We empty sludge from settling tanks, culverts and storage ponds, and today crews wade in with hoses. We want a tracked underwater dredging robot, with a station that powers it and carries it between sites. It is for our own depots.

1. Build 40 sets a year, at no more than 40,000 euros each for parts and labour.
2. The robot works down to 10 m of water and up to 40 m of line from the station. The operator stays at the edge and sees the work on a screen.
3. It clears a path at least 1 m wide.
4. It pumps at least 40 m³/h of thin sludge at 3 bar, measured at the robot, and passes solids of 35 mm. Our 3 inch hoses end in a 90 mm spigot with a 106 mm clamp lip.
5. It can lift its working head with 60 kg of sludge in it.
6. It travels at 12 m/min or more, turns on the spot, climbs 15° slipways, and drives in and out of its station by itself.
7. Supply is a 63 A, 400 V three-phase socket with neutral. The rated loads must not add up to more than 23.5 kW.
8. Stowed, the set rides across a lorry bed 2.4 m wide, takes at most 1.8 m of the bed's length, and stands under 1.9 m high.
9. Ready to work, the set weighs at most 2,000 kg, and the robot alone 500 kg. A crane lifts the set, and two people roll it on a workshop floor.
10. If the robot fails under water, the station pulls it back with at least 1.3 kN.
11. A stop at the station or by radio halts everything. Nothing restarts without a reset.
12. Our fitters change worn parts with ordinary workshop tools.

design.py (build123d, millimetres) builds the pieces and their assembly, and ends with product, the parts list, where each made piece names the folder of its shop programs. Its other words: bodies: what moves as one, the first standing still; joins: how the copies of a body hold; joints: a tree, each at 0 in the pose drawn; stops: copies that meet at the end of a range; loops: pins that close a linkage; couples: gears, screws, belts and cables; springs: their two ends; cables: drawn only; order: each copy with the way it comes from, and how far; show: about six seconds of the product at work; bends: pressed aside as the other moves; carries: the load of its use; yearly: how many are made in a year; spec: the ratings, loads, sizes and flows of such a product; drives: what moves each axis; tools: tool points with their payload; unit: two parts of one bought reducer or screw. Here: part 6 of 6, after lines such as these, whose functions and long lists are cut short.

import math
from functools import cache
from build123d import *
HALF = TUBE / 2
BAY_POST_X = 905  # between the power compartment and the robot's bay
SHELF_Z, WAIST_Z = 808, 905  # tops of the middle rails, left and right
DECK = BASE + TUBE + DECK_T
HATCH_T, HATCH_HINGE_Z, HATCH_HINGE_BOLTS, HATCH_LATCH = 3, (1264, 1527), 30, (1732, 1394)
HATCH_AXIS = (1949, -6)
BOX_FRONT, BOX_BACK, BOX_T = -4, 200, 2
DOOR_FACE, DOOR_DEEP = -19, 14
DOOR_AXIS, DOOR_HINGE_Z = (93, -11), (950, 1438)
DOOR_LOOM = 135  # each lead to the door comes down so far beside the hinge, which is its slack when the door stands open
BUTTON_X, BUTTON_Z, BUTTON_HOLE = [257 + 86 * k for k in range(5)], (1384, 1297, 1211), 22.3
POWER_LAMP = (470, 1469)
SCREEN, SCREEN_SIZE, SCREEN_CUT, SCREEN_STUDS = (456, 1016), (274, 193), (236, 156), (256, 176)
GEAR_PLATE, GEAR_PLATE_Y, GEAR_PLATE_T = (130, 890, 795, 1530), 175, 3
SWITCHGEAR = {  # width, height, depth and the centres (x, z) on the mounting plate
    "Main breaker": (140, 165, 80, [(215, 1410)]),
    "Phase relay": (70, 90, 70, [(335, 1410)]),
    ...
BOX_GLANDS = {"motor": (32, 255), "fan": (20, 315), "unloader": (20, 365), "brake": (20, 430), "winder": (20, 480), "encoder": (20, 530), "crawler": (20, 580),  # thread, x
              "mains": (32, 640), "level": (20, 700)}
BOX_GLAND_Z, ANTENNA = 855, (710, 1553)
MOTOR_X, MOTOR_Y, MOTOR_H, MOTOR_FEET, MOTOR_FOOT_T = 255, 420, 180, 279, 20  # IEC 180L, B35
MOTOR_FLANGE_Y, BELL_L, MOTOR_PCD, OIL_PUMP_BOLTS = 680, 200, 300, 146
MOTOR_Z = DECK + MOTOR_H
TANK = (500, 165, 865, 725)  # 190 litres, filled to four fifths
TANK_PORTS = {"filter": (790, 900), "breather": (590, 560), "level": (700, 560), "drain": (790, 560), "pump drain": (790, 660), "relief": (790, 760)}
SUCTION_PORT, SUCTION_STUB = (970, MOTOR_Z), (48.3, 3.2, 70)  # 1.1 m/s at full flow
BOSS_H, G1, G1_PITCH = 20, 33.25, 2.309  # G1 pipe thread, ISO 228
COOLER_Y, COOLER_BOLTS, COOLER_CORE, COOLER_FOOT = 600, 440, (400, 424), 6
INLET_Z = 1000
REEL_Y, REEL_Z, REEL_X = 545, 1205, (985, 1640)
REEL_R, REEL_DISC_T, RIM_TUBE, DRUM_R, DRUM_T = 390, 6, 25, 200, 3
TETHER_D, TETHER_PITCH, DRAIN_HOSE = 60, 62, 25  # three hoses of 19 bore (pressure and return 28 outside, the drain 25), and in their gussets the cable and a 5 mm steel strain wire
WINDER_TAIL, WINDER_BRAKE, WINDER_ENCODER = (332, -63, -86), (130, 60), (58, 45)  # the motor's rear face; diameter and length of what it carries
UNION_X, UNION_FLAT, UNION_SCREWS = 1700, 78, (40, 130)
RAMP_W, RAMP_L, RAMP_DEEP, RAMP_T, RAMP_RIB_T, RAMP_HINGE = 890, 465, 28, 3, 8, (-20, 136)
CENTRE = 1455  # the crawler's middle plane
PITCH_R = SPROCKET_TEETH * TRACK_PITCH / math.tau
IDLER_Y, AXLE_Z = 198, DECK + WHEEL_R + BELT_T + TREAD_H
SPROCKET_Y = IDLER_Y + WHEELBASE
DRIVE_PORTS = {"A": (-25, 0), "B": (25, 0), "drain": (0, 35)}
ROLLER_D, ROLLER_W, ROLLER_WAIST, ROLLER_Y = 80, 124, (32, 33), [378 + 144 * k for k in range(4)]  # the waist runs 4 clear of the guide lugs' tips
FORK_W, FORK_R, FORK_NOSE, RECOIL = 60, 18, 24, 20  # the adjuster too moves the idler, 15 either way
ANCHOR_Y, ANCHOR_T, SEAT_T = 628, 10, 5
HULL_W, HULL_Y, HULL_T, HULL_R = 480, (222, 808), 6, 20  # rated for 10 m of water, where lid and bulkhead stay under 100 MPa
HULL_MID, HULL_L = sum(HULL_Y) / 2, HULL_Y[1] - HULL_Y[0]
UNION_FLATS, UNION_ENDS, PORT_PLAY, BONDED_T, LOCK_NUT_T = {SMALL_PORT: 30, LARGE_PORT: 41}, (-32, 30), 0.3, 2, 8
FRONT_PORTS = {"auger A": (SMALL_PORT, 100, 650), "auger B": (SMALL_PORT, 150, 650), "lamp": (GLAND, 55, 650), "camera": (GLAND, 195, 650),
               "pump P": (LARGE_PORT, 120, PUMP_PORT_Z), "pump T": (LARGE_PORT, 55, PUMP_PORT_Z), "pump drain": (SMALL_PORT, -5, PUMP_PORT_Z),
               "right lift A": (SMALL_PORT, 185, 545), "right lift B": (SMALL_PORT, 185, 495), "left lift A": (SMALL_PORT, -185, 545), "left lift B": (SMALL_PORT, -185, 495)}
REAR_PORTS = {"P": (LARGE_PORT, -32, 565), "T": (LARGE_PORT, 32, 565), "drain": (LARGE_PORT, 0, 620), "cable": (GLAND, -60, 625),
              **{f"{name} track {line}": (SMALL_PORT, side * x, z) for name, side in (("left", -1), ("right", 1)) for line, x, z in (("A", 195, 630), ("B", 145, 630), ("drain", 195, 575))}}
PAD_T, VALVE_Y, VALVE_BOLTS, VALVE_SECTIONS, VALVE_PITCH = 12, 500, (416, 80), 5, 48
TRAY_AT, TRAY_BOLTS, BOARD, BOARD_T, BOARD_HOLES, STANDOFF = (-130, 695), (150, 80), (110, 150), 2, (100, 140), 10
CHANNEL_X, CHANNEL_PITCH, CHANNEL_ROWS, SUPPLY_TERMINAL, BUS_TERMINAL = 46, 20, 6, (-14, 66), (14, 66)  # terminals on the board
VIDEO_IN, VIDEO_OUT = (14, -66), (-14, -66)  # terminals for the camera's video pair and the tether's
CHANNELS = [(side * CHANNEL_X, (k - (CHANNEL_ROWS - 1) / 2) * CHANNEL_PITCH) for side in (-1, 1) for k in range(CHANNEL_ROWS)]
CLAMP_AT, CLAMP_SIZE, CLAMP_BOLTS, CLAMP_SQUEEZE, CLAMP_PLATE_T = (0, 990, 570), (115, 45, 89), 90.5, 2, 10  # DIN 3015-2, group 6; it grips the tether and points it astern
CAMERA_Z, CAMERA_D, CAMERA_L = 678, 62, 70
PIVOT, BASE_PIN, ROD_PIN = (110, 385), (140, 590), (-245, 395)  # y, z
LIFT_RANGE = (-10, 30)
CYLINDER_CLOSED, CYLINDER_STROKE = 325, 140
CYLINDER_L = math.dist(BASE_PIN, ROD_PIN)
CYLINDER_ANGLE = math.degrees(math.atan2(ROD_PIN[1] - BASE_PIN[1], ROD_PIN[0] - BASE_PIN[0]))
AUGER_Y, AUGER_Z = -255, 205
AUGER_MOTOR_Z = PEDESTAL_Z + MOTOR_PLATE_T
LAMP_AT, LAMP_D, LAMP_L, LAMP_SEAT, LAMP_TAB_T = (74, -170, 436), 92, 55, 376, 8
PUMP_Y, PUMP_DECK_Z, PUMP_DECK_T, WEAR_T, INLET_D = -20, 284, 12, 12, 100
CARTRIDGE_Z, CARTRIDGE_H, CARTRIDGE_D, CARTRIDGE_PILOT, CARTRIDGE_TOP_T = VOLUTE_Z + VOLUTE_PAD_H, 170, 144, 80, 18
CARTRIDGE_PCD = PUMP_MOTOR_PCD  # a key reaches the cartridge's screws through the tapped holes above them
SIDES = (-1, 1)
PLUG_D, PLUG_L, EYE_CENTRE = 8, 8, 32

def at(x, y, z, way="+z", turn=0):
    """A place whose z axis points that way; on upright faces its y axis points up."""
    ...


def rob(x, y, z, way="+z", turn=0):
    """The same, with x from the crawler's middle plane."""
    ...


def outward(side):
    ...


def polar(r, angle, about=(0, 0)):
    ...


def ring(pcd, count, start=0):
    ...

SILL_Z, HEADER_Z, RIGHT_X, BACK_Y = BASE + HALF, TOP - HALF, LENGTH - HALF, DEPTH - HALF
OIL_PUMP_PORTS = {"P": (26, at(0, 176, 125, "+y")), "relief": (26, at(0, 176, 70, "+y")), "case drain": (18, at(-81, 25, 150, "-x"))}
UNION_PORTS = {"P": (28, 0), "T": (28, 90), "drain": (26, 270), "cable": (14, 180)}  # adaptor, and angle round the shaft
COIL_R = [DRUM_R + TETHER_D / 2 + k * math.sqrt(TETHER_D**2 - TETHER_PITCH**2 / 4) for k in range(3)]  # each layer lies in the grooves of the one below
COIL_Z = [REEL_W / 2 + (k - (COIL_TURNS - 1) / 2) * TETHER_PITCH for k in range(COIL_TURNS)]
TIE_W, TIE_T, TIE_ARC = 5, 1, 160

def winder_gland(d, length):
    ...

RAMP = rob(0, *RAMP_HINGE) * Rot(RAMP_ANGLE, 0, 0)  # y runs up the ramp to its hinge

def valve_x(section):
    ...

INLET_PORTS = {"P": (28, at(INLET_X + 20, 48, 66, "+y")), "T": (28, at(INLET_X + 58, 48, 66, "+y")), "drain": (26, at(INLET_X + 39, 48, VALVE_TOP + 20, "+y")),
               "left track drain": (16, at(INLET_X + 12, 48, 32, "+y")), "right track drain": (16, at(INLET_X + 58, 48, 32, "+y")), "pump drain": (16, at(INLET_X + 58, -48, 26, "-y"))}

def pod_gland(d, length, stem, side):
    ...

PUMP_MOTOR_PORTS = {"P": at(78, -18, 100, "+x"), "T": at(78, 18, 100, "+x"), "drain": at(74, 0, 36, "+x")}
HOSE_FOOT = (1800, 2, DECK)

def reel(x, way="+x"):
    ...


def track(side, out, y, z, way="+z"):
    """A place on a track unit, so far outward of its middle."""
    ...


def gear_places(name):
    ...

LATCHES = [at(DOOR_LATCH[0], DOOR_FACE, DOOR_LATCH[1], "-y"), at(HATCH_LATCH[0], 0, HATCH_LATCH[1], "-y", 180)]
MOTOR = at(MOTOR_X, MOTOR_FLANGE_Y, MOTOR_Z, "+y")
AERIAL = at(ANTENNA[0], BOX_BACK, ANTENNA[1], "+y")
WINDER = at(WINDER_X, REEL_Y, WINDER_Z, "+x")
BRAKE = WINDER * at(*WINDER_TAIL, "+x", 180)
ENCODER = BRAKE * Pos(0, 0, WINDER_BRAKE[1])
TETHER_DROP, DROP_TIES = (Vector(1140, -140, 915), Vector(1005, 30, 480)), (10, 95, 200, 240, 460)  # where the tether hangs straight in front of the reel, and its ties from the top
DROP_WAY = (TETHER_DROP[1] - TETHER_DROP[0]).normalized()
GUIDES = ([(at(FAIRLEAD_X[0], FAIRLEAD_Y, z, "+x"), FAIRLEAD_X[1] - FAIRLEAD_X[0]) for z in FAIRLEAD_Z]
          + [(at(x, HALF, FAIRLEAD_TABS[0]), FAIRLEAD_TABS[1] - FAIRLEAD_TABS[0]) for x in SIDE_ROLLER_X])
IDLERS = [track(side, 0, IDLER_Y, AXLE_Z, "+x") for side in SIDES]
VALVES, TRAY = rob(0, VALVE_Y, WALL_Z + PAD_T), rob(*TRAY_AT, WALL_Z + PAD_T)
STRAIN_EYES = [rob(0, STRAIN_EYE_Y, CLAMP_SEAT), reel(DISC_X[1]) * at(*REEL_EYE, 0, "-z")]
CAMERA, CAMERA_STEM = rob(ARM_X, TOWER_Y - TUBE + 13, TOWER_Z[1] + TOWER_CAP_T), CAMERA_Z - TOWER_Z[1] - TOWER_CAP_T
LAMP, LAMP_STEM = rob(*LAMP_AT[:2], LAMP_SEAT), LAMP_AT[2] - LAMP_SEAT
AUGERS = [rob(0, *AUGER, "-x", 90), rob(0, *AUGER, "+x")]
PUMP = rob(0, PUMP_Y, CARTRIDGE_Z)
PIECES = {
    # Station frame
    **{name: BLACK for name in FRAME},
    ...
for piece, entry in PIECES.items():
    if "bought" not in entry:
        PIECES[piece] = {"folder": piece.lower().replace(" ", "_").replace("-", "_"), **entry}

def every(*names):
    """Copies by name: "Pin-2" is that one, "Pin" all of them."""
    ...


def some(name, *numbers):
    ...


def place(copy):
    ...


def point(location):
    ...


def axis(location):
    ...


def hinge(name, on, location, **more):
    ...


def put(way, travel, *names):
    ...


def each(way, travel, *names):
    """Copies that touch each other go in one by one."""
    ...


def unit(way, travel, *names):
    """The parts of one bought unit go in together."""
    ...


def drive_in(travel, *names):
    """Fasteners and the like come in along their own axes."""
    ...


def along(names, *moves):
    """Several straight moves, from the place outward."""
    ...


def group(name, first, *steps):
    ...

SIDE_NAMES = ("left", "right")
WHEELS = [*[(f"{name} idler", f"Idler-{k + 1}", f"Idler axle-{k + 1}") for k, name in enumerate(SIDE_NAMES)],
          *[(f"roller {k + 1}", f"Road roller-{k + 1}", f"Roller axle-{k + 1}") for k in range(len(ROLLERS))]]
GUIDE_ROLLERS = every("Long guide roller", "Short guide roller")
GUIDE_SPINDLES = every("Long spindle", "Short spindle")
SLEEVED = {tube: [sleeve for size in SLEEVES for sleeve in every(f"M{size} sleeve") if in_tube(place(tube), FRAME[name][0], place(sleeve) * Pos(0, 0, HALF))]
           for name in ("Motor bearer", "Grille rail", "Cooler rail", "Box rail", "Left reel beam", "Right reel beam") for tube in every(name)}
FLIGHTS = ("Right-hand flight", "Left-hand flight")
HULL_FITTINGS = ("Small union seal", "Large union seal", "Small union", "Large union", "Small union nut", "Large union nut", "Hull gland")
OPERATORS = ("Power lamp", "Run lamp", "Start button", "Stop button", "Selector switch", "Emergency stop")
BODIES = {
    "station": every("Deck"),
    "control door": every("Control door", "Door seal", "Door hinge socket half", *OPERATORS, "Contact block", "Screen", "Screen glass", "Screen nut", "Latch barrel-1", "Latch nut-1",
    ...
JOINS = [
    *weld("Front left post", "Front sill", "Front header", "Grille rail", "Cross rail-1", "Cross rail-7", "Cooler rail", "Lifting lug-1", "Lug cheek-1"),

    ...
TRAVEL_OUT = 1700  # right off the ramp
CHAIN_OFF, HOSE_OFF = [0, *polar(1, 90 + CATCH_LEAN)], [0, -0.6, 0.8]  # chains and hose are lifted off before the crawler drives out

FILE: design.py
JOINTS = [
    {"name": "travel", "type": "slide", "on": "station", "moves": "crawler", "at": [CENTRE, HULL_MID, DECK], "axis": [0, -1, 0], "range": [0, TRAVEL_OUT], "lifts_off": True, "comes_out": True},
    *[hinge(f"{name} track", "crawler", place(f"Sprocket-{k + 1}")) for k, name in enumerate(SIDE_NAMES)],
    *[{"name": f"{name} fork", "type": "slide", "on": "crawler", "moves": f"{name} fork", "at": point(IDLERS[k]), "axis": [0, 1, 0], "range": [0, RECOIL]} for k, name in enumerate(SIDE_NAMES)],
    *[hinge(name, name.replace("idler", "fork") if "idler" in name else "crawler", place(wheel)) for name, wheel, _ in WHEELS],
    {**hinge("lift", "crawler", rob(0, *PIVOT, "-x"), range=LIFT_RANGE, after={"travel": TRAVEL_OUT}), "moves": "head"},
    *[hinge(f"{name} barrel", "crawler", place(f"Cylinder barrel-{k + 1}")) for k, name in enumerate(SIDE_NAMES)],
    *[{"name": f"{name} rod", "type": "slide", "on": f"{name} barrel", "moves": f"{name} rod", "at": point(place(f"Cylinder rod-{k + 1}")), "axis": [0, *polar(1, CYLINDER_ANGLE)],
       "range": [CYLINDER_CLOSED - CYLINDER_L, CYLINDER_CLOSED + CYLINDER_STROKE - CYLINDER_L]} for k, name in enumerate(SIDE_NAMES)],
    hinge("auger", "head", AUGERS[1]),
    hinge("auger drive", "head", rob(0, AUGER_Y, AUGER_MOTOR_Z)),
    hinge("impeller", "head", PUMP),
    hinge("reel", "station", reel(REEL_X[0])),
    hinge("winder", "station", WINDER),
    hinge("oil pump", "station", MOTOR),
    *[hinge(f"guide {k + 1}", "station", p) for k, (p, _) in enumerate(GUIDES)],
    hinge("ramp", "station", rob(0, *RAMP_HINGE, "-x"), range=[0, 129], after={"travel": TRAVEL_OUT}, holds_by="hand"),  # lifted by hand, then held up by its two chains
    hinge("control door", "station", at(*DOOR_AXIS, DOOR_HINGE_Z[0], "-z"), range=[0, 174], after={"door handle": 90}),
    hinge("door handle", "control door", LATCHES[0], range=[0, 90]),
    hinge("hatch", "station", at(*HATCH_AXIS, HATCH_HINGE_Z[0]), range=[0, 168], after={"hatch handle": 90}),
    hinge("hatch handle", "hatch", LATCHES[1], range=[0, 90]),
    *[{"name": f"{name} chain", "type": "slide", "on": "station", "moves": f"{name} chain", "at": point(place(f"Chain catch-{k + 1}")), "axis": CHAIN_OFF, "range": [0, 640], "loose": True}
      for k, name in enumerate(SIDE_NAMES)],
    {"name": "discharge hose", "type": "slide", "on": "station", "moves": "discharge hose", "at": HOSE_FOOT, "axis": HOSE_OFF, "range": [0, 1100], "loose": True},
]

ORDER = [
    {"put": ["Front sill-1"]},
    *[step for tube, sleeves in SLEEVED.items() for step in group(tube.lower(), tube, unit("+z", 60, *sleeves))],
    *each("+z", 100, *some("Cross rail", 3, 4, 5, 6), "@motor bearer-1", "@motor bearer-2"), *put("+y", 100, "Back sill"),
    *put("+z", 100, "Front left post", "Front right post", "Back left post", "Back right post", "Front bay post", "Back bay post", *some("Cross rail", 1, 2)),
    *put("-z", 100, "Castor pad"), *put("+z", 1600, "Deck", "Guide rail", "Stop rail", "@grille rail-1", "@cooler rail-1", *some("Cross rail", 10, 11),
                                         "@box rail-1", "@left reel beam-1", "@right reel beam-1"),
    *put("-x", 100, "Winder plate"), *put("+z", 600, "Torque arm"), *put("+z", 100, "Front header", "Back header", *some("Cross rail", 7, 8, 9)),
    *put("-y", 100, "Mullion", "Brace", "Gusset", "Hatch keeper", "Fairlead tab", "Fairlead cheek", "Chain catch", "Ramp lug", *some("Lifting lug", 1, 2)), *put("+y", 100, *some("Lifting lug", 3, 4)),
    *put("+z", 200, "Lug cheek"),
    *unit("-z", 100, "Castor fork", "Castor wheel"), *[step for k, bolt in enumerate(every("Castor bolt")) for step in along([bolt], (0, 0, -18), (100 * SIDES[k // 2 % 2], 0, 0))],
    *group("tank", "Tank lower half-1", put("+z", 600, "Tank baffle"), put([0.7, 0, 0.7], 900, "Tank upper half"), put("-y", 100, "Tank end-1"), put("+y", 100, "Tank end-2"), drive_in(40, "Tank boss", "Suction stub", "Cover ring"),
           drive_in(40, "Cover gasket", "Cleaning cover", "Cover bolt")),
    *group("power unit", ["Main motor", "Main motor shaft"], put("+y", 260, "Bell housing"), drive_in(40, "Bell bolt"), put("+y", 100, "Oil pump"), drive_in(34, "Oil pump bolt")),
    *put("-x", 600, "@power unit"), *drive_in(90, "Motor bolt"), *along(some("Motor nut", 1, 2), (0, 0, 20), (-300, 0, 0)), *along(some("Motor nut", 3, 4), (0, 0, 20), (100, 0, 0)),
    *put("+y", 1200, "@tank"), *drive_in(30, "Tank bolt", "Tank nut"), *drive_in(480, "Return filter", "Filler breather", "Level switch", "Tank adaptor"), *drive_in(40, "Drain plug"),
    *put("-x", 300, "Oil cooler"), *drive_in(80, "Cooler bolt"), *drive_in(30, "Cooler nut"),
    *group("reel", "Reel disc-2", put("-x", 100, "Reel hub-2", "Reel rim-2"), drive_in(35, "Strain eye-2", "Strain eye nut-2"), put("-x", 100, "Reel drum", "Reel disc-1", "Reel rim-1", "Reel hub-1"),
           [{"put": every("Tether hose", "Coil tie"), "in_place": "wound"}]),
    *unit("+z", 200, "Pillow block", "Pillow block insert"), *drive_in(110, "Block bolt"), *drive_in(35, "Block nut"), *each("+z", 60, "Insert set screw"),
    *unit("+y", 700, "Union rotor", "Union stator"), *drive_in(30, "Union bolt"), *put("+y", 1100, "@reel"), *put("+x", 1200, "Reel shaft"),
    *drive_in(110, "Reel bolt"), *drive_in(30, "Reel nut", "Union set screw"), *put("+y", 200, "Mains inlet"), *drive_in(30, "Inlet screw", "Earth lock washer-2", "Earth lug-2", "Earth bolt-2"),
    *unit("-x", 95, "Winder motor", "Winder shaft", "Winder brake", "Winder encoder"), *drive_in(60, "Winder washer", "Winder bolt"), *put("+x", 60, "Chain wheel", "Chain pinion"), *drive_in(160, "Wheel pin", "Pinion set screw"),
    {"put": ["Roller chain-1"], "in_place": "wound"},
    *[step for k, (roller, spindle) in enumerate(zip(GUIDE_ROLLERS, GUIDE_SPINDLES)) for step in (
        group(f"guide {k + 1}", roller, put([-v for v in axis(place(roller))], 40, f"Guide bush-{2 * k + 1}"), put(axis(place(roller)), 40, f"Guide bush-{2 * k + 2}"), drive_in(700, spindle))
        + put("-y" if k < 2 else "+y", 80, f"@guide {k + 1}") + drive_in(40, *(some("Spindle bolt", 2 * k + 1, 2 * k + 2) if k < 2 else some("Spindle stud", 2 * k - 3, 2 * k - 2))))],
    *drive_in(30, "Spindle cap nut"),
    *group("control box", "Box wrap-1", put("-y", 250, "Mounting plate"), put("-z", 50, "Box floor"), put("+z", 50, "Box top"), put("-y", 50, "Box frame", "Door hinge pin half"),
           put("-y", 300, *SWITCHGEAR), drive_in(300, "Switchgear screw", "Earth lock washer-1", "Earth lug-1", "Earth bolt-1"), drive_in(20, "Power gland", "Signal gland", "Antenna"),
           along(["Power gland nut", *every("Signal gland nut")[:-1]], (0, -60, 0), (0, 0, 20), (0, -200, 0)), along(every("Signal gland nut")[-1:], (0, -110, 0), (0, 0, -35), (0, -150, 0))),
    *put("-y", 300, "@control box"), *along(["Box bolt"], (0, 0, 110), (0, -250, 0)), *along(["Box nut"], (0, 0, -15), (0, -250, 0)),
    *put("-y", 50, "Surround", "Grille"), *put("-x", 50, "Upper left panel", "Lower left panel"), *put("+y", 50, "Back panel"), *put("+z", 80, "Roof"),
    *group("side panel", "Upper side panel-1", put("+x", 50, "Chain guard"), drive_in(30, "Guard screw", "Guard nut")), *put("+x", 80, "@side panel", "Lower side panel"), *drive_in(30, "Panel screw"),
    *group("control door", "Control door-1", put("-x", 30, "Door hinge socket half"), drive_in(60, *OPERATORS, "Contact block"), unit("-y", 60, "Screen", "Screen glass"),
           unit("-y", 40, "Latch barrel-1", "Door handle"), put("+y", 40, "Screen nut", "Latch nut-1", "Latch cam-1", "Cam screw-1", "Earth stud", "Earth lug-3", "Earth lock washer-3", "Earth nut", "Door seal")),
    *along(["@control door"], (0, 0, 28), (0, -100, 0)),
    *group("hatch", "Hatch-1", unit("-y", 30, "Hatch hinge fixed leaf", "Hatch hinge moving leaf"), drive_in(30, "Hatch hinge screw"), unit("-y", 40, "Latch barrel-2", "Hatch handle"), put("+y", 40, "Latch nut-2")),
    *put("-y", 60, "@hatch"), *drive_in(30, "Post hinge screw"), *put("+y", 30, "Latch cam-2", "Cam screw-2"),
    *group("ramp", "Ramp plate-1", put(axis(RAMP * at(0, 0, 0, "-z")), 50, "Ramp rib"), put("-x", 50, "Chain eye-1"), put("+x", 50, "Chain eye-2")),
    *put("+z", 200, "@ramp"), *drive_in(950, "Ramp rod"), *drive_in(30, "Ramp rod washer", "Ramp rod screw"),
    *[step for k, (name, wheel, axle) in enumerate(WHEELS) for step in group(
        name, wheel, put("+x", 130, axle), *[unit(way, 40, f"Wheel bearing inner ring-{n}", f"Wheel bearing outer ring-{n}") + put(way, 30, f"Wheel circlip-{n}", f"Wheel seal-{n}")
                                             for n, way in ((2 * k + 1, "-x"), (2 * k + 2, "+x"))])],
    *[step for k, name in enumerate(SIDE_NAMES) for step in group(f"{name} spring", f"Recoil spring-{k + 1}", put("-y", 30, f"Spring seat-{k + 1}"), put("+y", 30, f"Spring seat-{k + 3}"))],
    *[step for k, name in enumerate(FLIGHTS) for step in group(
        f"{SIDE_NAMES[k]} auger", f"Auger core-{k + 1}", each(outward(SIDES[k]), 600, name), put(outward(-SIDES[k]), 60, f"Auger hub-{2 * k + 1}"), put(outward(SIDES[k]), 60, f"Auger hub-{2 * k + 2}"))],
    *group("augers", ["Bevel gearbox", "Bevel gearbox output", "Bevel gearbox input"], put("-x", 60, "@left auger"), put("+x", 60, "@right auger"),
           drive_in(70, *some("Auger screw", 1, 3), *some("Auger nut", 1, 3))),
    *group("spray bar", "Spray bar-1", put("-x", 450, "Spray hanger-1"), put("+x", 450, "Spray hanger-2"), drive_in(30, "Spray nozzle", "Spray plug", "Spray inlet")),
    *group("outlet", "Outlet flange-1", drive_in(50, "Outlet pipe", "Outlet elbow", "Hose socket")),
    *group("pump shaft", "Pump shaft-1", unit("-z", 110, "Pump bearing inner ring-1", "Pump bearing outer ring-1"), unit("+z", 50, "Pump bearing inner ring-2", "Pump bearing outer ring-2"), put("+x", 20, "Coupling key")),
    *group("pump", "Bearing cartridge-1", put("+z", 220, "@pump shaft"), put("+z", 60, "Pump circlip"), group("seal plate", "Seal plate-1", put("+z", 20, "Seal seat-2", "Seal plate O-ring")),
           put("-z", 90, "Seal seat-1", "Seal head", "@seal plate", "Seal plate circlip", "Volute O-ring-1", "Volute"),
           drive_in(40, "Fill plug-3"), *[along([screw], (0, 0, 40), (3 * x, 3 * y, 0)) for screw, (x, y) in zip(every("Cartridge screw"), ring(CARTRIDGE_PCD, 4, 45))],
           along(["Impeller key"], (8, 0, 0), (0, 0, -100)), put("-z", 100, "Impeller", "Impeller washer", "Impeller lock washer", "Impeller screw"),
           put("+z", 60, "Pump coupling", "Pump motor O-ring"), unit("+z", 60, "Pump motor", "Pump motor shaft"), drive_in(200, "Pump motor screw"), put("-x", 40, "Drain riser"), put("+z", 40, "Quick coupling")),
    *group("head", "Hood-1", put("-y", 200, "Hood rib", "Gearbox seat"), put("-x", 50, "Hood end plate-1"), put("+x", 50, "Hood end plate-2"), put([0, 0.95, 0.31], 400, "Inner arm"),
           put("+y", 350, "Sump floor", "Pump deck"), put([0, 0.95, 0.31], 400, "Outer arm"), group("pedestal", "Motor pedestal-1", put("-z", 100, "Weld nut")),
           put("+z", 120, "Pedestal side", "@pedestal", "Lamp tab"),
           along(["@augers"], (0, 0, -16), (0, -250, 0)), drive_in(110, "Gearbox bolt"), put("-x", 100, "Auger stub-1"), put("+x", 100, "Auger stub-2"),
           put("-y", 100, "Auger screw-2"), along(["Auger screw-4"], (0, 0, -60), (20, 0, 0), (0, -200, 0)), along(["Auger nut-2"], (0, 20, 0), (0, 0, 45), (0, -250, 0)), along(["Auger nut-4"], (0, 0, 20), (0, -200, 0)),
           *[group(f"end housing {k + 1}", f"End housing-{k + 1}", put(outward(-side), 20, f"End seal-{k + 1}")) + put(outward(side), 60, f"@end housing {k + 1}")
             + unit(outward(side), 40, f"End bearing inner ring-{k + 1}", f"End bearing outer ring-{k + 1}") for k, side in enumerate(SIDES)],
           drive_in(40, "End circlip", "End O-ring", "End cap", "End cap washer", "End cap bolt", *some("Fill plug", 1, 2)), put("+z", 130, "Auger coupling", "Motor plate"),
           unit("+z", 80, "Auger motor", "Auger motor shaft"), drive_in(35, "Auger motor bolt", "Motor plate washer", "Motor plate bolt"),
           along(["Wear plate", "@pump"], (0, 0, 3), (0, 60, 0), (0, 0, 300)), drive_in(45, "Volute screw"), put("+z", 30, "Volute O-ring-2"), put([0, -0.2, 0.98], 60, "@outlet"), each("+z", 30, "Outlet screw"),
           unit("+z", 100, "Work lamp", "Work lamp window"), along(["Lamp nut"], (0, 0, -8), (80, 0, 0), (0, 0, 300)), put("+z", 80, "@spray bar"), drive_in(30, "Hanger bolt")),
    *group("crawler", "Cross beam-1", put("-x", 50, "Inner cheek-1"), put("+z", 100, "Cross beam-2"), put("+x", 50, "Inner cheek-2"), put("+y", 300, "Cheek rib"),
           put("+z", 150, "Spring anchor", "Track frame top", "Outer cheek", "Chassis rail"), put("-y", 200, "Slide bar"), put("-y", 100, "Tower", "Tower tie", "Pivot lug", "Cylinder lug"), drive_in(40, "Tube cap"),
           put("+z", 300, "Tower cap", "Hull floor", "Floor pad", "Hull rear wall", "Hull bulkhead", "Hull front wall", "Hull rim"), put("+y", 50, "Tether bracket"), drive_in(40, "Vent plug", "Pivot bush"),
           put("-y", 250, "Idler fork"), put("-z", 150, "@left spring", "@right spring", "Spring nut", "Adjuster lock nut"), drive_in(320, "Adjuster bolt"),
           put("-y", 250, "@left idler", "@right idler"), drive_in(50, "Idler screw"), put("-z", 100, *[f"@{name}" for name, _, _ in WHEELS[2:]]), drive_in(35, "Roller bolt"),
           unit("-x", 160, "Travel motor-1", "Travel motor hub-1"), unit("+x", 160, "Travel motor-2", "Travel motor hub-2"), drive_in(150, "Travel motor screw"),
           put("-x", 100, "Sprocket-1"), put("+x", 100, "Sprocket-2"), drive_in(40, "Sprocket screw"),
           drive_in(40, *HULL_FITTINGS), put("-y", 200, "@head"), unit([0, -0.77, 0.64], 200, "Cylinder barrel", "Cylinder rod"), drive_in(55, "Pin"),
           drive_in(20, "Pin screw", "Grease nipple"), [{"put": every("Track"), "in_place": "wound"}],
           put("+z", 300, "Valve bank", "Valve screw"),
           group("board", "Board tray-1", put("-z", 20, "Board standoff"), put("+z", 30, "Valve driver board", "Board screw")), put("+z", 300, "@board", "Tray screw"),
           put("+z", 60, "Lid gasket", "Lid spacer", "Lid", "Lid screw"), unit("+z", 100, "Camera", "Camera window"), along(["Camera nut"], (0, 0, -7), (0, -60, 0)),
           drive_in(35, "Strain eye-1", "Strain eye nut-1"), each("+z", 140, "Tether clamp", "Clamp plate", "Clamp bolt"), drive_in(30, "Clamp nut")),
    *put("-y", 1700, "@crawler"),
    *put(CHAIN_OFF, 640, "Left ramp chain", "Right ramp chain"), *unit(HOSE_OFF, 1100, "Discharge hose", "Discharge hose coupling", "Coupler O-ring", "Sack"),
]


def out(port, lead):
    """A line leaves a port along its axis, and runs straight for that length."""
    return [port.position, (port * Pos(0, 0, lead)).position]


def into(port, lead):
    return out(port, lead)[::-1]


def through(port, before, after):
    return [(port * Pos(0, 0, z)).position for z in (before, after)]


def cable(d, *way, finish="black rubber"):
    """A line along corners, which are rounded as widely as they allow; a body's name says what carries the corners after it."""
    body, bodies, spots = None, [], []
    for item in way:
        if isinstance(item, str):
            body = item
        else:
            bodies.append(body)
            spots.append(Vector(item))
    legs = [b - a for a, b in zip(spots, spots[1:])]
    needs = [0, *(math.tan(math.radians(a.get_angle(b)) / 2) for a, b in zip(legs, legs[1:])), 0]
    room = [leg.length / (a + b + 1e-9) for leg, a, b in zip(legs, needs, needs[1:])]
    marks = [(bodies[0], spots[0], legs[0])]
    for k in range(1, len(legs)):
        cut = min(room[k - 1], room[k], 10 * d) * needs[k]
        marks += [(bodies[k], spots[k] - legs[k - 1].normalized() * cut, legs[k - 1]), (bodies[k], spots[k] + legs[k].normalized() * cut, legs[k])]
    last = (bodies[-1], spots[-1], legs[-1])
    marks = [m for m, before in zip(marks, [None, *marks]) if not before or min((m[1] - before[1]).length, (m[1] - last[1]).length) > d / 2] + [last]
    return {"d": d, "finish": finish, "through": [[name, [round(v, 1) for v in spot], [round(v, 3) for v in leg.normalized()]] for name, spot, leg in marks]}


def tether_tie(down):
    """A tie round the sleeve of the hanging tether."""
    plane, r = Plane(TETHER_DROP[0] + DROP_WAY * down, z_dir=DROP_WAY), TETHER_D / 2
    way = [(r, 0), (r, r), (-r, r), (-r, -r), (r, -r), (r, 0)]
    return cable(TIE_W, "station", *[plane.from_local_coords(spot) for spot in way], finish="white plastic")


def on_crawler(*spots):
    return [(CENTRE + x, y, z) for x, y, z in spots]


def hull_port(name, inside=False):
    """The outer or inner end of a union in the hull's wall."""
    (_, x, z), y, way = (FRONT_PORTS[name], HULL_Y[0], "-y") if name in FRONT_PORTS else (REAR_PORTS[name], HULL_Y[1], "+y")
    return rob(x, y, z, way) * (at(0, 0, UNION_ENDS[0], "-z") if inside else Pos(0, 0, UNION_ENDS[1]))


def valve_port(section, end):
    return VALVES * Pos(valve_x(section), 15 * end, 104)


def box_gland(name):
    return at(BOX_GLANDS[name][1], BOX_BACK, BOX_GLAND_Z, "+y")


def terminal(name, x, end, copy=0):
    """On the top (end 1) or the bottom of a unit of switchgear."""
    return gear_places(name)[copy] * at(x, end * SWITCHGEAR[name][1] / 2, 22, "+y" if end > 0 else "-y")


def from_strip(name, lead):
    """From the terminal strip down and out through a gland."""
    start = terminal("Terminal strip", BOX_GLANDS[name][1] - SWITCHGEAR["Terminal strip"][3][0][0], -1)
    return ["station", start.position, (start.position.X, GEAR_PLATE_Y - 75, BOX_GLAND_Z), *through(box_gland(name), -10, 25), (box_gland(name) * Pos(0, 0, lead)).position]


def wire(d, start, end, *between, finish="grey plastic"):
    return cable(d, "station", *out(start, 3.5 * d), *between, *into(end, 3.5 * d), finish=finish)


def pad(x, y):
    return TRAY * Pos(x, y, STANDOFF + BOARD_T)


def contacts(x, z, side):
    return at(x + side * 15, DOOR_FACE + BOX_T + 38, z, outward(side))


def lug_barrel(number):
    return place(f"Earth lug-{number}") * at(19, 0, 3.6, "+x")


def stator_port(name):
    return reel(UNION_X) * at(108, 0, 22 + 40 * list(UNION_PORTS).index(name), "+x")


def pump_port(name):
    return OIL_PUMP * OIL_PUMP_PORTS[name][1]


def tank_port(name):
    return at(*TANK_PORTS[name], TANK[3] + BOSS_H + 38)


def inlet_port(name):
    return VALVES * INLET_PORTS[name][1]


def motor_port(name):
    return PUMP * Pos(0, 0, CARTRIDGE_H) * PUMP_MOTOR_PORTS[name]


OIL_PUMP, COOLER_PORTS = MOTOR * Pos(0, 0, BELL_L), [at(HALF + 71, COOLER_Y + 170, SHELF_Z + z, "+x") for z in (35, 400)]
BUNDLE = reel(REEL_X[0] + 380) * Pos(*polar(115, 15))  # where the sleeve ends in the drum
TAILS = rob(CLAMP_AT[0], CLAMP_AT[1] - 35, CLAMP_AT[2], "-y")  # and behind the hull
STRANDS = {"P": (28, -14, -6), "T": (28, 14, -6), "drain": (DRAIN_HOSE, 0, 17), "cable": (10, -19, 13), "wire": (5, 0, -20)}  # diameter and place in the bundle
EARTH_COLOUR, NEUTRAL_COLOUR = "#8fb51e plastic", "#4a90d9 plastic"
DOOR_ROWS = [[POWER_LAMP], *[[(x, z) for x in BUTTON_X] for z in BUTTON_Z]]

# Oil, up to 160 bar and 90 l/min, which the valve bank shares out (slurry pump up to 80, auger 10, tracks 6): tank, pump, rotary union, tether, valve bank;
# back through union, cooler and filter. The pump holds its pressure against the closed valves by itself; its relief and unloading valves and its case each have a line to the tank.
# The case drains of the crawler's three piston motors meet in the bank's inlet block and run to the tank by themselves, 19 mm in bore all the way:
# 2 l/min of leakage takes 0.25 bar warm and 0.8 bar at 20 C, and with 10 m of depth on top the cases stay under 2 bar.
# At full flow the limiter holds 130 bar and the tether takes 30, which leaves the slurry pump 11 kW.
# Hoses end on their nuts and stubs, without ferrules and clamps
HOSES = [
    cable(58, "station", (OIL_PUMP * Pos(-81, 0, SUCTION_PORT[0] - MOTOR_FLANGE_Y - BELL_L)).position, (place("Suction stub-1") * Pos(0, 0, SUCTION_STUB[2])).position),
    cable(28, "station", *out(pump_port("P"), 380), (700, 1030, 890), (UNION_X + 22, 1030, 890), *into(stator_port("P"), 377)),
    cable(26, "station", *out(pump_port("relief"), 420), *into(tank_port("relief"), 146)),
    cable(18, "station", *out(pump_port("case drain"), 100), (436, 1030, 600), (436, 660, 600), (436, 660, 910), *into(tank_port("pump drain"), 127)),
    cable(28, "station", *out(stator_port("T"), 320), (UNION_X + 62, 985, 1030), (400, 985, 1090), *into(COOLER_PORTS[1], 130)),
    cable(28, "station", *out(COOLER_PORTS[0], 200), *into(place("Return filter-1") * at(-74, 0, 36, "-x"), 240)),
    cable(DRAIN_HOSE, "station", *out(stator_port("drain"), 400), (UNION_X + 102, 1065, 930), (850, 1065, 930), (850, 560, 960), *into(tank_port("drain"), 40)),
    *[cable(STRANDS[name][0], "reel", *out(reel(UNION_X) * at(*polar(80, angle), -40, "-z"), 70), *([(reel(REEL_X[0] + 490) * Pos(*polar(115, 280))).position] if angle == 180 else []),
            *into(BUNDLE * Rot(0, 0, 90) * Pos(*STRANDS[name][1:]), 45)) for name, (_, angle) in UNION_PORTS.items()],
    cable(TETHER_D, "reel", (reel(REEL_X[0] + 75) * Pos(*polar(DRUM_R, 15))).position, (reel(REEL_X[0] + 175) * Pos(*polar(115, 15))).position, BUNDLE.position),
    cable(TETHER_D, "station", (reel(REEL_X[0]) * Pos(*polar(COIL_R[2], 140), COIL_Z[0])).position, (1036, 110, 1204), TETHER_DROP[0] - DROP_WAY * 365, TETHER_DROP[1],
          "crawler", TETHER_DROP[1] + DROP_WAY * 200, (975, 700, 330), (975, TAILS.position.Y + 300, CLAMP_AT[2]), *into(TAILS, -300), finish="#2c2622 rubber"),
    *[tether_tie(down) for down in DROP_TIES],
    *[cable(STRANDS[name][0], "crawler", *out(TAILS * Pos(*STRANDS[name][1:]), 30), *into(hull_port(name), 30)) for name in ("P", "T", "drain")],
    # The strain wire ends in a swaged loop through each eye, and is shorter than the hoses, so that these carry no pull
    *[cable(STRANDS["wire"][0], body, *out(end * Pos(*STRANDS["wire"][1:]), 25), (eye * Pos(0, 0, EYE_CENTRE) * Pos(*rim)).position, finish="stainless steel")
      for body, end, eye, rim in (("crawler", TAILS, STRAIN_EYES[0], (0, 31.5, 0)), ("reel", BUNDLE * Rot(0, 0, 90), STRAIN_EYES[1], (0, 0, 31.5)))],
    *[cable(STRANDS[name][0], "crawler", *out(hull_port(name, True), lead), *into(inlet_port(name), 130 - lead)) for name, lead in (("P", 80), ("T", 55), ("drain", 65))],
    cable(16, "crawler", *out(hull_port("pump drain", True), 60), *into(inlet_port("pump drain"), 90)),
    *[hose for name, side in zip(SIDE_NAMES, SIDES) for hose in (
        cable(12, "crawler", *out(hull_port(f"{name} track drain", True), 80), *into(inlet_port(f"{name} track drain"), 110)),
        cable(12, "crawler", *out(hull_port(f"{name} track drain"), 65), *into(track(side, -191, SPROCKET_Y, AXLE_Z + DRIVE_PORTS["drain"][1], outward(-side)), 100)))],
    *[hose for k, (name, side) in enumerate(zip(SIDE_NAMES, SIDES)) for letter, end in (("A", -1), ("B", 1)) for hose in (
        cable(14, "crawler", *out(valve_port(k, end), 52 - 8 * end), *on_crawler((valve_x(k) + 20 * k - 10 * side * end, 640 - 16 * end, 620 - 6 * end)), *into(hull_port(f"{name} track {letter}", True), 55 - 10 * end)),
        cable(14, "crawler", *out(hull_port(f"{name} track {letter}"), 150 + 25 * end), *into(track(side, -191, SPROCKET_Y + 25 * end, AXLE_Z, outward(-side)), 65)),
        cable(10, "crawler", *out(valve_port(2, end), 55 + 10 * end), *on_crawler((side * 15, 410, 590 + 15 * end), (side * 170, 390 + 10 * end, 570)), *into(hull_port(f"{name} lift {letter}", True), 45)),
        cable(10, "crawler", *out(hull_port(f"{name} lift {letter}"), 150 + 35 * end), f"{name} barrel", (place(f"Cylinder barrel-{k + 1}") * Pos(102.5 + 16.5 * end, -110, -side * 75)).position,
              *into(place(f"Cylinder barrel-{k + 1}") * at(102.5 + 16.5 * end, -72, 0, "-y"), 38)))],
    cable(24, "crawler", *out(valve_port(3, -1), 75), *on_crawler((70, 340, 650)), *into(hull_port("pump P", True), 75)),
    cable(24, "crawler", *out(valve_port(3, 1), 102), *on_crawler((35, 335, 670)), *into(hull_port("pump T", True), 74)),
    *[cable(14, "crawler", *out(valve_port(4, end), 85 + 10 * end), *into(hull_port(f"auger {letter}", True), 60)) for letter, end in (("A", -1), ("B", 1))],
    # The slurry pump's hoses hang in loops over the pivot, over 70 longer than their ends are apart with the cylinders right out; they are tight-bend hose, good for a radius of three diameters
    cable(24, "crawler", *out(hull_port("pump P"), 45), "head", *on_crawler((180, -15, 470)), *into(motor_port("P"), 70)),
    cable(24, "crawler", *out(hull_port("pump T"), 55), "head", *on_crawler((135, 35, 470)), *into(motor_port("T"), 100)),
    cable(16, "crawler", *out(hull_port("pump drain"), 45), "head", *on_crawler((105, 5, 420)), *into(motor_port("drain"), 56)),
    *[cable(14, "crawler", *out(hull_port(f"auger {letter}"), 70), *on_crawler((115 + 22 * end, 30, 715)), "head", *on_crawler((80 + 14 * end, -85, 690), (14 + 14 * end, -112, 530)),
            *into(rob(14 * end, AUGER_Y + 60, AUGER_MOTOR_Z + 45, "+y"), 75)) for letter, end in (("A", -1), ("B", 1))],
]

# Electrics.
#   400 V, 3 phases and neutral, 45 A, from the inlet (5 x 10 mm2). All four pass the 63 A breaker and its earth leakage trip:
#     main motor, 42 A, 7 x 6 mm2: the phase and overload relay feeds the main contactor (U1 V1 W1) and the delta contactor (W2 U2 V2);
#       the star contactor hangs on the delta contactor's motor side, and its other side is bridged;
#     cooler fan, 0.5 A: branch breaker, fan contactor;  winder, 2 A: branch breaker, reel contactor, inverter; 4 x 1.5 mm2 each.
#     power supply, 230 V, 1.7 A: one phase and the neutral, both from the breaker's load side, through a two-pole branch breaker.
#     Box, door and frame each have an earth wire, and each motor an earth core.
#   24 V, 14 A, from the power supply behind its branch breaker: safety relay, controller, radio receiver and video server; screen, lamps and buttons by the door harness;
#     and 5 A with RS-485 and video through slip ring and tether (4 mm2, 2.5 V lost) to the valve driver board. Each 24 V line has its 0 V core with it.
#   The controller has an output for each of the five contactor coils, the pump's unloading valve, 1 A, and the reel's brake, 1 A; and an input for the level and temperature switch.
#     At the start button it closes star and main, after 6 s opens star and closes delta, and then loads the pump. Star and delta each break the other's coil with an NC contact.
#   The reel follows the crawler by the tether's tension. Its encoder (5 V from the inverter, 8 screened cores) closes the inverter's torque loop,
#     and by RS-485 tells the controller the turns paid out, and so the layer's radius. The controller sets the torque for a pull of 0.3 kN on every layer,
#     toward the reel whichever way the crawler goes: the crawler draws the tether off against it, and slack is wound in at once, at up to 0.27 m/s on the inner layer.
#     The torque is capped at 200 N m, 0.6 to 0.9 kN, under the 1.2 kN with which the tracks grip sludge. The full 500 N m is given only for recovery, while a button is held.
#     The brake opens only while the inverter has torque; an inverter or encoder fault, or the last two turns on the drum, stop the tracks.
#   On the board: one transistor for each of ten valve coils, 0.8 A (one a section at a time), for the lamp, 0.75 A, and for the camera, 0.13 A,
#     whose video pair is joined to the tether's by two terminals there, and goes on from the terminal strip through the video server to the screen.
#   The stop button's two contacts and the radio's stop relay feed the safety relay. It cuts the common of the controller's outputs and the crawler's 24 V,
#     so that all contactors drop, the pump unloads, the valves centre and the brakes of tracks and reel close; its reset starts nothing.
MAIN, DELTA, STAR = range(3)
COILS = [*[terminal("Motor contactor", -20, 1, k) for k in (MAIN, DELTA, STAR)], terminal("Fan contactor", -14, 1), terminal("Reel contactor", -14, 1)]
WIRES = [
    cable(20, *from_strip("mains", 200), (700, 600, 1000), *into(at(BAY_POST_X + HALF + 50, BACK_Y - HALF, INLET_Z, "-y"), 110)),
    cable(20, *from_strip("motor", 250), (MOTOR_X, MOTOR_Y + 30, MOTOR_Z + 255)),
    cable(10, *from_strip("fan", 400), (BOX_GLANDS["fan"][1], COOLER_Y, SHELF_Z + 218), (HALF + 175, COOLER_Y, SHELF_Z + 218)),
    cable(8, *from_strip("unloader", 500), *into(OIL_PUMP * at(0, 144, 22, "+y"), 200)),
    cable(8, *from_strip("level", 120), *into(place("Level switch-1") * Pos(0, 0, 50), 60)),
    cable(10, *from_strip("winder", 150), (BOX_GLANDS["winder"][1], 1075, 825), (1856, 1075, 835), *into(WINDER * at(240, 28, -86, "+x"), 290)),
    cable(8, *from_strip("brake", 150), (BOX_GLANDS["brake"][1], 1088, 840), (1690, 1088, 850), *into(BRAKE * winder_gland(*WINDER_BRAKE), 85)),
    cable(8, *from_strip("encoder", 150), (BOX_GLANDS["encoder"][1], 1088, 865), (1720, 1088, 875), *into(ENCODER * winder_gland(*WINDER_ENCODER), 90)),

    cable(10, *from_strip("crawler", 560), (BOX_GLANDS["crawler"][1], 1060, 820), (UNION_X + 142, 1060, 820), *into(stator_port("cable"), 407)),
    # Power
    wire(16, terminal("Terminal strip", -248, 1), terminal("Main breaker", -40, -1), (116, 130, 1085), (116, 140, 1250)),
    wire(14, terminal("Main breaker", 20, 1), terminal("Phase relay", 0, 1), (335, 153, 1541.5)),
    wire(10, terminal("Main breaker", -25, 1), terminal("Branch breakers", -45, 1), (230, 110, 1545), (367, 110, 1545)),
    *[wire(10, terminal("Phase relay", 30 * k - 25, -1), terminal("Motor contactor", 15, 1, k)) for k in (MAIN, DELTA)],
    *[wire(10, terminal("Motor contactor", 15 - 25 * k, -1, k), terminal("Terminal strip", -225 + 40 * k, 1)) for k in (MAIN, DELTA)],
    wire(8, terminal("Motor contactor", 18, -1, DELTA), terminal("Motor contactor", 10, -1, STAR)),
    wire(4, terminal("Motor contactor", -4, 1, STAR), terminal("Motor contactor", 22, 1, STAR)),
    *[wire(8, terminal("Branch breakers", x, -1), terminal(name, 8, 1)) for x, name in ((-50, "Fan contactor"), (-15, "Reel contactor"))],
    wire(8, terminal("Fan contactor", 0, -1), terminal("Terminal strip", -135, 1)),
    wire(8, terminal("Reel contactor", -5, -1), terminal("Reel inverter", -25, -1), (415, 153, 1071)),
    wire(8, terminal("Reel inverter", 0, -1), terminal("Terminal strip", 20, 1)),
    wire(6, terminal("Branch breakers", 30, -1), terminal("Power supply", -45, -1), (482, 153, 1271)),
    # Neutral
    wire(6, terminal("Terminal strip", -258, 1), terminal("Main breaker", -58, -1), (98, 150, 1070), (98, 153, 1280), finish=NEUTRAL_COLOUR),
    wire(4, terminal("Main breaker", -58, 1), terminal("Branch breakers", 63, 1), (170, 85, 1530), (515, 85, 1530), finish=NEUTRAL_COLOUR),
    wire(4, terminal("Branch breakers", 63, -1), terminal("Power supply", -54, -1), (508, 153, 1278.5), finish=NEUTRAL_COLOUR),
    # 24 V and signals
    wire(6, terminal("Power supply", -22, -1), terminal("Safety relay", -12, 1)),
    wire(6, terminal("Power supply", 45, -1), terminal("Controller", -60, 1)),
    wire(6, terminal("Radio receiver", 45, -1), terminal("Controller", 60, 1)),
    wire(5, terminal("Radio receiver", -45, -1), terminal("Safety relay", 12, 1), (650, 165, 1265)),
    wire(6, terminal("Safety relay", 14, -1), terminal("Controller", -58, -1)),
    wire(6, terminal("Safety relay", -2, -1), terminal("Terminal strip", 100, 1)),
    *[wire(4, terminal("Controller", 15 - 12 * k, 1), coil, (710 - 12 * k, 100, 1290 - 6 * k), (coil.position.X, 100, 1290 - 6 * k)) for k, coil in enumerate(COILS)],
    wire(4, *[gear_places("Motor contactor")[k] * Pos(0, 0, SWITCHGEAR["Motor contactor"][2]) for k in (DELTA, STAR)]),
    wire(4, terminal("Controller", -45, -1), terminal("Reel inverter", 25, -1), (650, 140, 1080), (540, 140, 1080)),
    wire(4, terminal("Reel inverter", 13, -1), terminal("Terminal strip", 55, 1)),
    wire(10, terminal("Controller", 0, -1), terminal("Terminal strip", 235, 1)),
    wire(5, terminal("Controller", 60, -1), terminal("Video server", 15, 1)),
    wire(5, terminal("Terminal strip", 252, 1), terminal("Video server", -10, 1), (712, 153, 1062.5)),
    cable(5, "station", *out(terminal("Terminal strip", -235, -1), 30), lug_barrel(1).position, finish=EARTH_COLOUR),
    cable(5, "station", *out(lug_barrel(2), 45), *into(at(BAY_POST_X + HALF + 45, BACK_Y - 10, INLET_Z - 42, "-z"), 25), finish=EARTH_COLOUR),
    cable(5, "station", *out(terminal("Terminal strip", -40, 1), 25), (400, 70, 1020), (145, 75, 960 + DOOR_LOOM), "control door", (145, 20, 960), *into(lug_barrel(3), 30), finish=EARTH_COLOUR),
    cable(3, "station", *out(terminal("Radio receiver", 0, 1), 68), (AERIAL * Pos(0, 0, -9)).position),
    *[cable(5, "station", *out(start, 30), (start.position.X, 50, 1270 - 6 * k), (145, 55, row[0][1] + DOOR_LOOM), "control door", (145, 20, row[0][1]), *into(contacts(*row[0], -1), 30), finish="grey plastic")
      for k, (row, start) in enumerate(zip(DOOR_ROWS, [*[terminal("Controller", x, 1) for x in (48, 38, 28)], terminal("Safety relay", 0, 1)]))],
    *[cable(5, "control door", contacts(*a, 1).position, contacts(*b, -1).position, finish="grey plastic") for row in DOOR_ROWS for a, b in zip(row, row[1:])],
    *[cable(6, "station", *out(start, 30), (start.position.X - 40, 50, start.position.Z - 40), (x, 55, z + DOOR_LOOM), "control door", (x, 8, z), (SCREEN[0] - SCREEN_CUT[0] / 2 + 0.2, DOOR_FACE + 27, z), finish="grey plastic")
      for start, x, z in ((terminal("Controller", -30, -1), 120, SCREEN[1] + 15), (gear_places("Video server")[0] * Pos(0, 0, SWITCHGEAR["Video server"][2]), 130, SCREEN[1]))],
    cable(10, "crawler", *out(TAILS * Pos(*STRANDS["cable"][1:]), 25), *through(hull_port("cable"), 55, -4), *through(hull_port("cable"), -40, -90), *into(pad(*SUPPLY_TERMINAL), 70)),
    cable(4, "crawler", *out(hull_port("cable") * at(0, 0, -39, "-z"), 40), *into(pad(*BUS_TERMINAL), 50), finish="grey plastic"),
    cable(4, "crawler", *out(hull_port("cable") * at(0, 0, -39, "-z"), 25), *into(pad(*VIDEO_OUT), 90), finish="grey plastic"),
    cable(4, "crawler", *out(hull_port("camera") * at(0, 0, -39, "-z"), 40), *on_crawler((150, 480, 672), (-70, 585, 675), (-95, 590, 520)), *into(pad(*VIDEO_IN), 25), finish="grey plastic"),
    *[cable(5, "crawler", *out(pad(*CHANNELS[k + CHANNEL_ROWS * (end > 0)]), 30 + 6 * k), *on_crawler(*[(-180, 620, 520 + 6 * k), (-180, 375 - 6 * k, 520 + 6 * k)] * (end < 0)),
            *into(VALVES * at(valve_x(k), 95 * end, 34, "+y" if end > 0 else "-y"), 20), finish="grey plastic") for k in range(VALVE_SECTIONS) for end in (-1, 1)],
    cable(8, "crawler", *out(pad(*CHANNELS[CHANNEL_ROWS - 1]), 135), *on_crawler((-150, 560, 615), (-60, 330, 665)), *through(hull_port("lamp"), -70, 25), *on_crawler((76, 70, 750)),
          "head", *on_crawler((140, -85, 720), (175, -140, 520)), *into(LAMP * pod_gland(LAMP_D, LAMP_L, LAMP_STEM, 1), 50)),
    cable(8, "crawler", *out(pad(*CHANNELS[-1]), 50), *on_crawler((-70, 700, 662), (110, 700, 660), (118, 612, 610), (190, 480, 620)), *through(hull_port("camera"), -130, 65), *on_crawler((131, 122, 665)),
          *into(CAMERA * pod_gland(CAMERA_D, CAMERA_L, CAMERA_STEM, -1), 72)),
]
CABLES = HOSES + WIRES


def driven(way):
    return {"travel": way, **{f"{name} track": round(math.degrees(way / PITCH_R)) for name in SIDE_NAMES}, "reel": round(math.degrees(way / COIL_R[-1]))}


product = {
    "name": "Underwater tracked dredging robot with its hydraulic station",
    "yearly": 40,
    "pieces": PIECES,
    "bodies": BODIES,
    "joins": JOINS,
    "joints": JOINTS,
    "loops": [{"between": [f"{name} rod", "head"], "at": point(place(f"Cylinder rod-{k + 1}")), "axis": [1, 0, 0]} for k, name in enumerate(SIDE_NAMES)],
    "couples": [
        *[{"follows": f"{name} idler", "drive": f"{name} track", "between": [f"Idler-{k + 1}", f"Sprocket-{k + 1}"], "belt": f"Track-{k + 1}"} for k, name in enumerate(SIDE_NAMES)],
        *[{"follows": name, "drive": f"{SIDE_NAMES[k // len(ROLLER_Y)]} track", "between": [wheel, f"Sprocket-{k // len(ROLLER_Y) + 1}"], "belt": f"Track-{k // len(ROLLER_Y) + 1}"}
          for k, (name, wheel, _) in enumerate(WHEELS[2:])],
        {"follows": "auger drive", "drive": "auger", "ratio": -2, "between": ["Bevel gearbox input-1", "Bevel gearbox output-1"], "unit": True},
        {"follows": "winder", "drive": "reel", "between": ["Chain pinion-1", "Chain wheel-1"], "belt": "Roller chain-1"},
    ],
    "springs": [{"copy": f"Recoil spring-{k + 1}", "from": ["crawler", point(place(f"Recoil spring-{k + 1}"))], "to": [f"{name} fork", point(place(f"Spring seat-{k + 1}") * Pos(0, 0, SEAT_T))]}
                for k, name in enumerate(SIDE_NAMES)],
    "drives": [  # the hydraulic ones are rated at 160 bar; top speed and full torque don't come together
        *[{"joint": f"{name} track", "by": [f"Travel motor-{k + 1}", f"Travel motor hub-{k + 1}"], "rated": 250, "peak": 300, "speed": 114, "brake": True} for k, name in enumerate(SIDE_NAMES)],
        {"joint": "lift", "by": ["Cylinder barrel-1", "Cylinder rod-1"], "rated": 3500, "peak": 3900, "speed": 10, "brake": True},
        {"joint": "auger", "by": ["Auger motor-1", "Auger motor shaft-1"], "rated": 280, "peak": 340, "speed": 360},
        {"joint": "impeller", "by": ["Pump motor-1", "Pump motor shaft-1"], "rated": 73, "peak": 80, "speed": 15000},
        {"joint": "reel", "by": ["Winder motor-1", "Winder shaft-1"], "rated": 500, "peak": 530, "speed": 66, "brake": True},  # for recovery, with the limiter's slip as peak; in work the inverter gives 200 at most
        {"joint": "oil pump", "by": ["Main motor-1", "Main motor shaft-1"], "rated": 143, "peak": 300, "speed": 8820},
    ],
    "tools": [{"on": "Hood-1", "at": [CENTRE, AUGER_Y, AUGER_Z], "payload_kg": 60}],  # a hood full of sludge
    "bends": [["Door seal-1", "Box frame-1"]],
    "cables": CABLES,
    "order": ORDER,
    "stops": [{"joint": "ramp", "at": 129, "between": ["Front sill-1", "Ramp plate-1"]}, {"joint": "control door", "at": 174, "between": ["Box frame-1", "Control door-1"]},
              {"joint": "hatch", "at": 168, "between": ["Post hinge screw-1", "Hatch hinge screw-1"]},
              *[{"joint": f"{name} fork", "at": end, "between": [f"{a}-{k + 1}", b]} for k, name in enumerate(SIDE_NAMES)
                for end, a, b in ((0, "Spring anchor", f"Adjuster bolt-{k + 1}"), (RECOIL, "Outer cheek", f"Idler screw-{3 * k + 1}"))]],
    "carries": [{"on": ["Ramp plate-1"], "newtons": 4500}],  # the crawler on its way out
    "spec": {
        "size": [None, None, 1712],
        "grams": 1_450_000,
        "volts": 400, "watts": 23_500,
        "loads": [{"joint": "auger", "newton_metres": 280}, {"joint": "impeller", "newton_metres": 73}, {"joint": "reel", "newton_metres": 500}, {"in": "Volute-1", "bar": 3}],
        "flows": [{"of": "water", "bar": 3, "in": [CENTRE, PUMP_Y, PUMP_DECK_Z - 6], "out": point(place("Hose socket-1") * Pos(0, 0, 40)), "bore": 40}],
    },
    "show": [{"move": {"left chain": 640, "right chain": 640, "discharge hose": 1100}, "seconds": 0.6},
             {"move": {"lift": 25, "oil pump": 720}, "seconds": 1.2},
             {"move": driven(330), "seconds": 1.6},
             {"move": {"lift": LIFT_RANGE[0], "auger": -360, "impeller": 1440}, "seconds": 1.2},
             {"move": {**driven(430), "auger": -1080, "impeller": 4320}, "seconds": 1.8, "steady": True}],
}
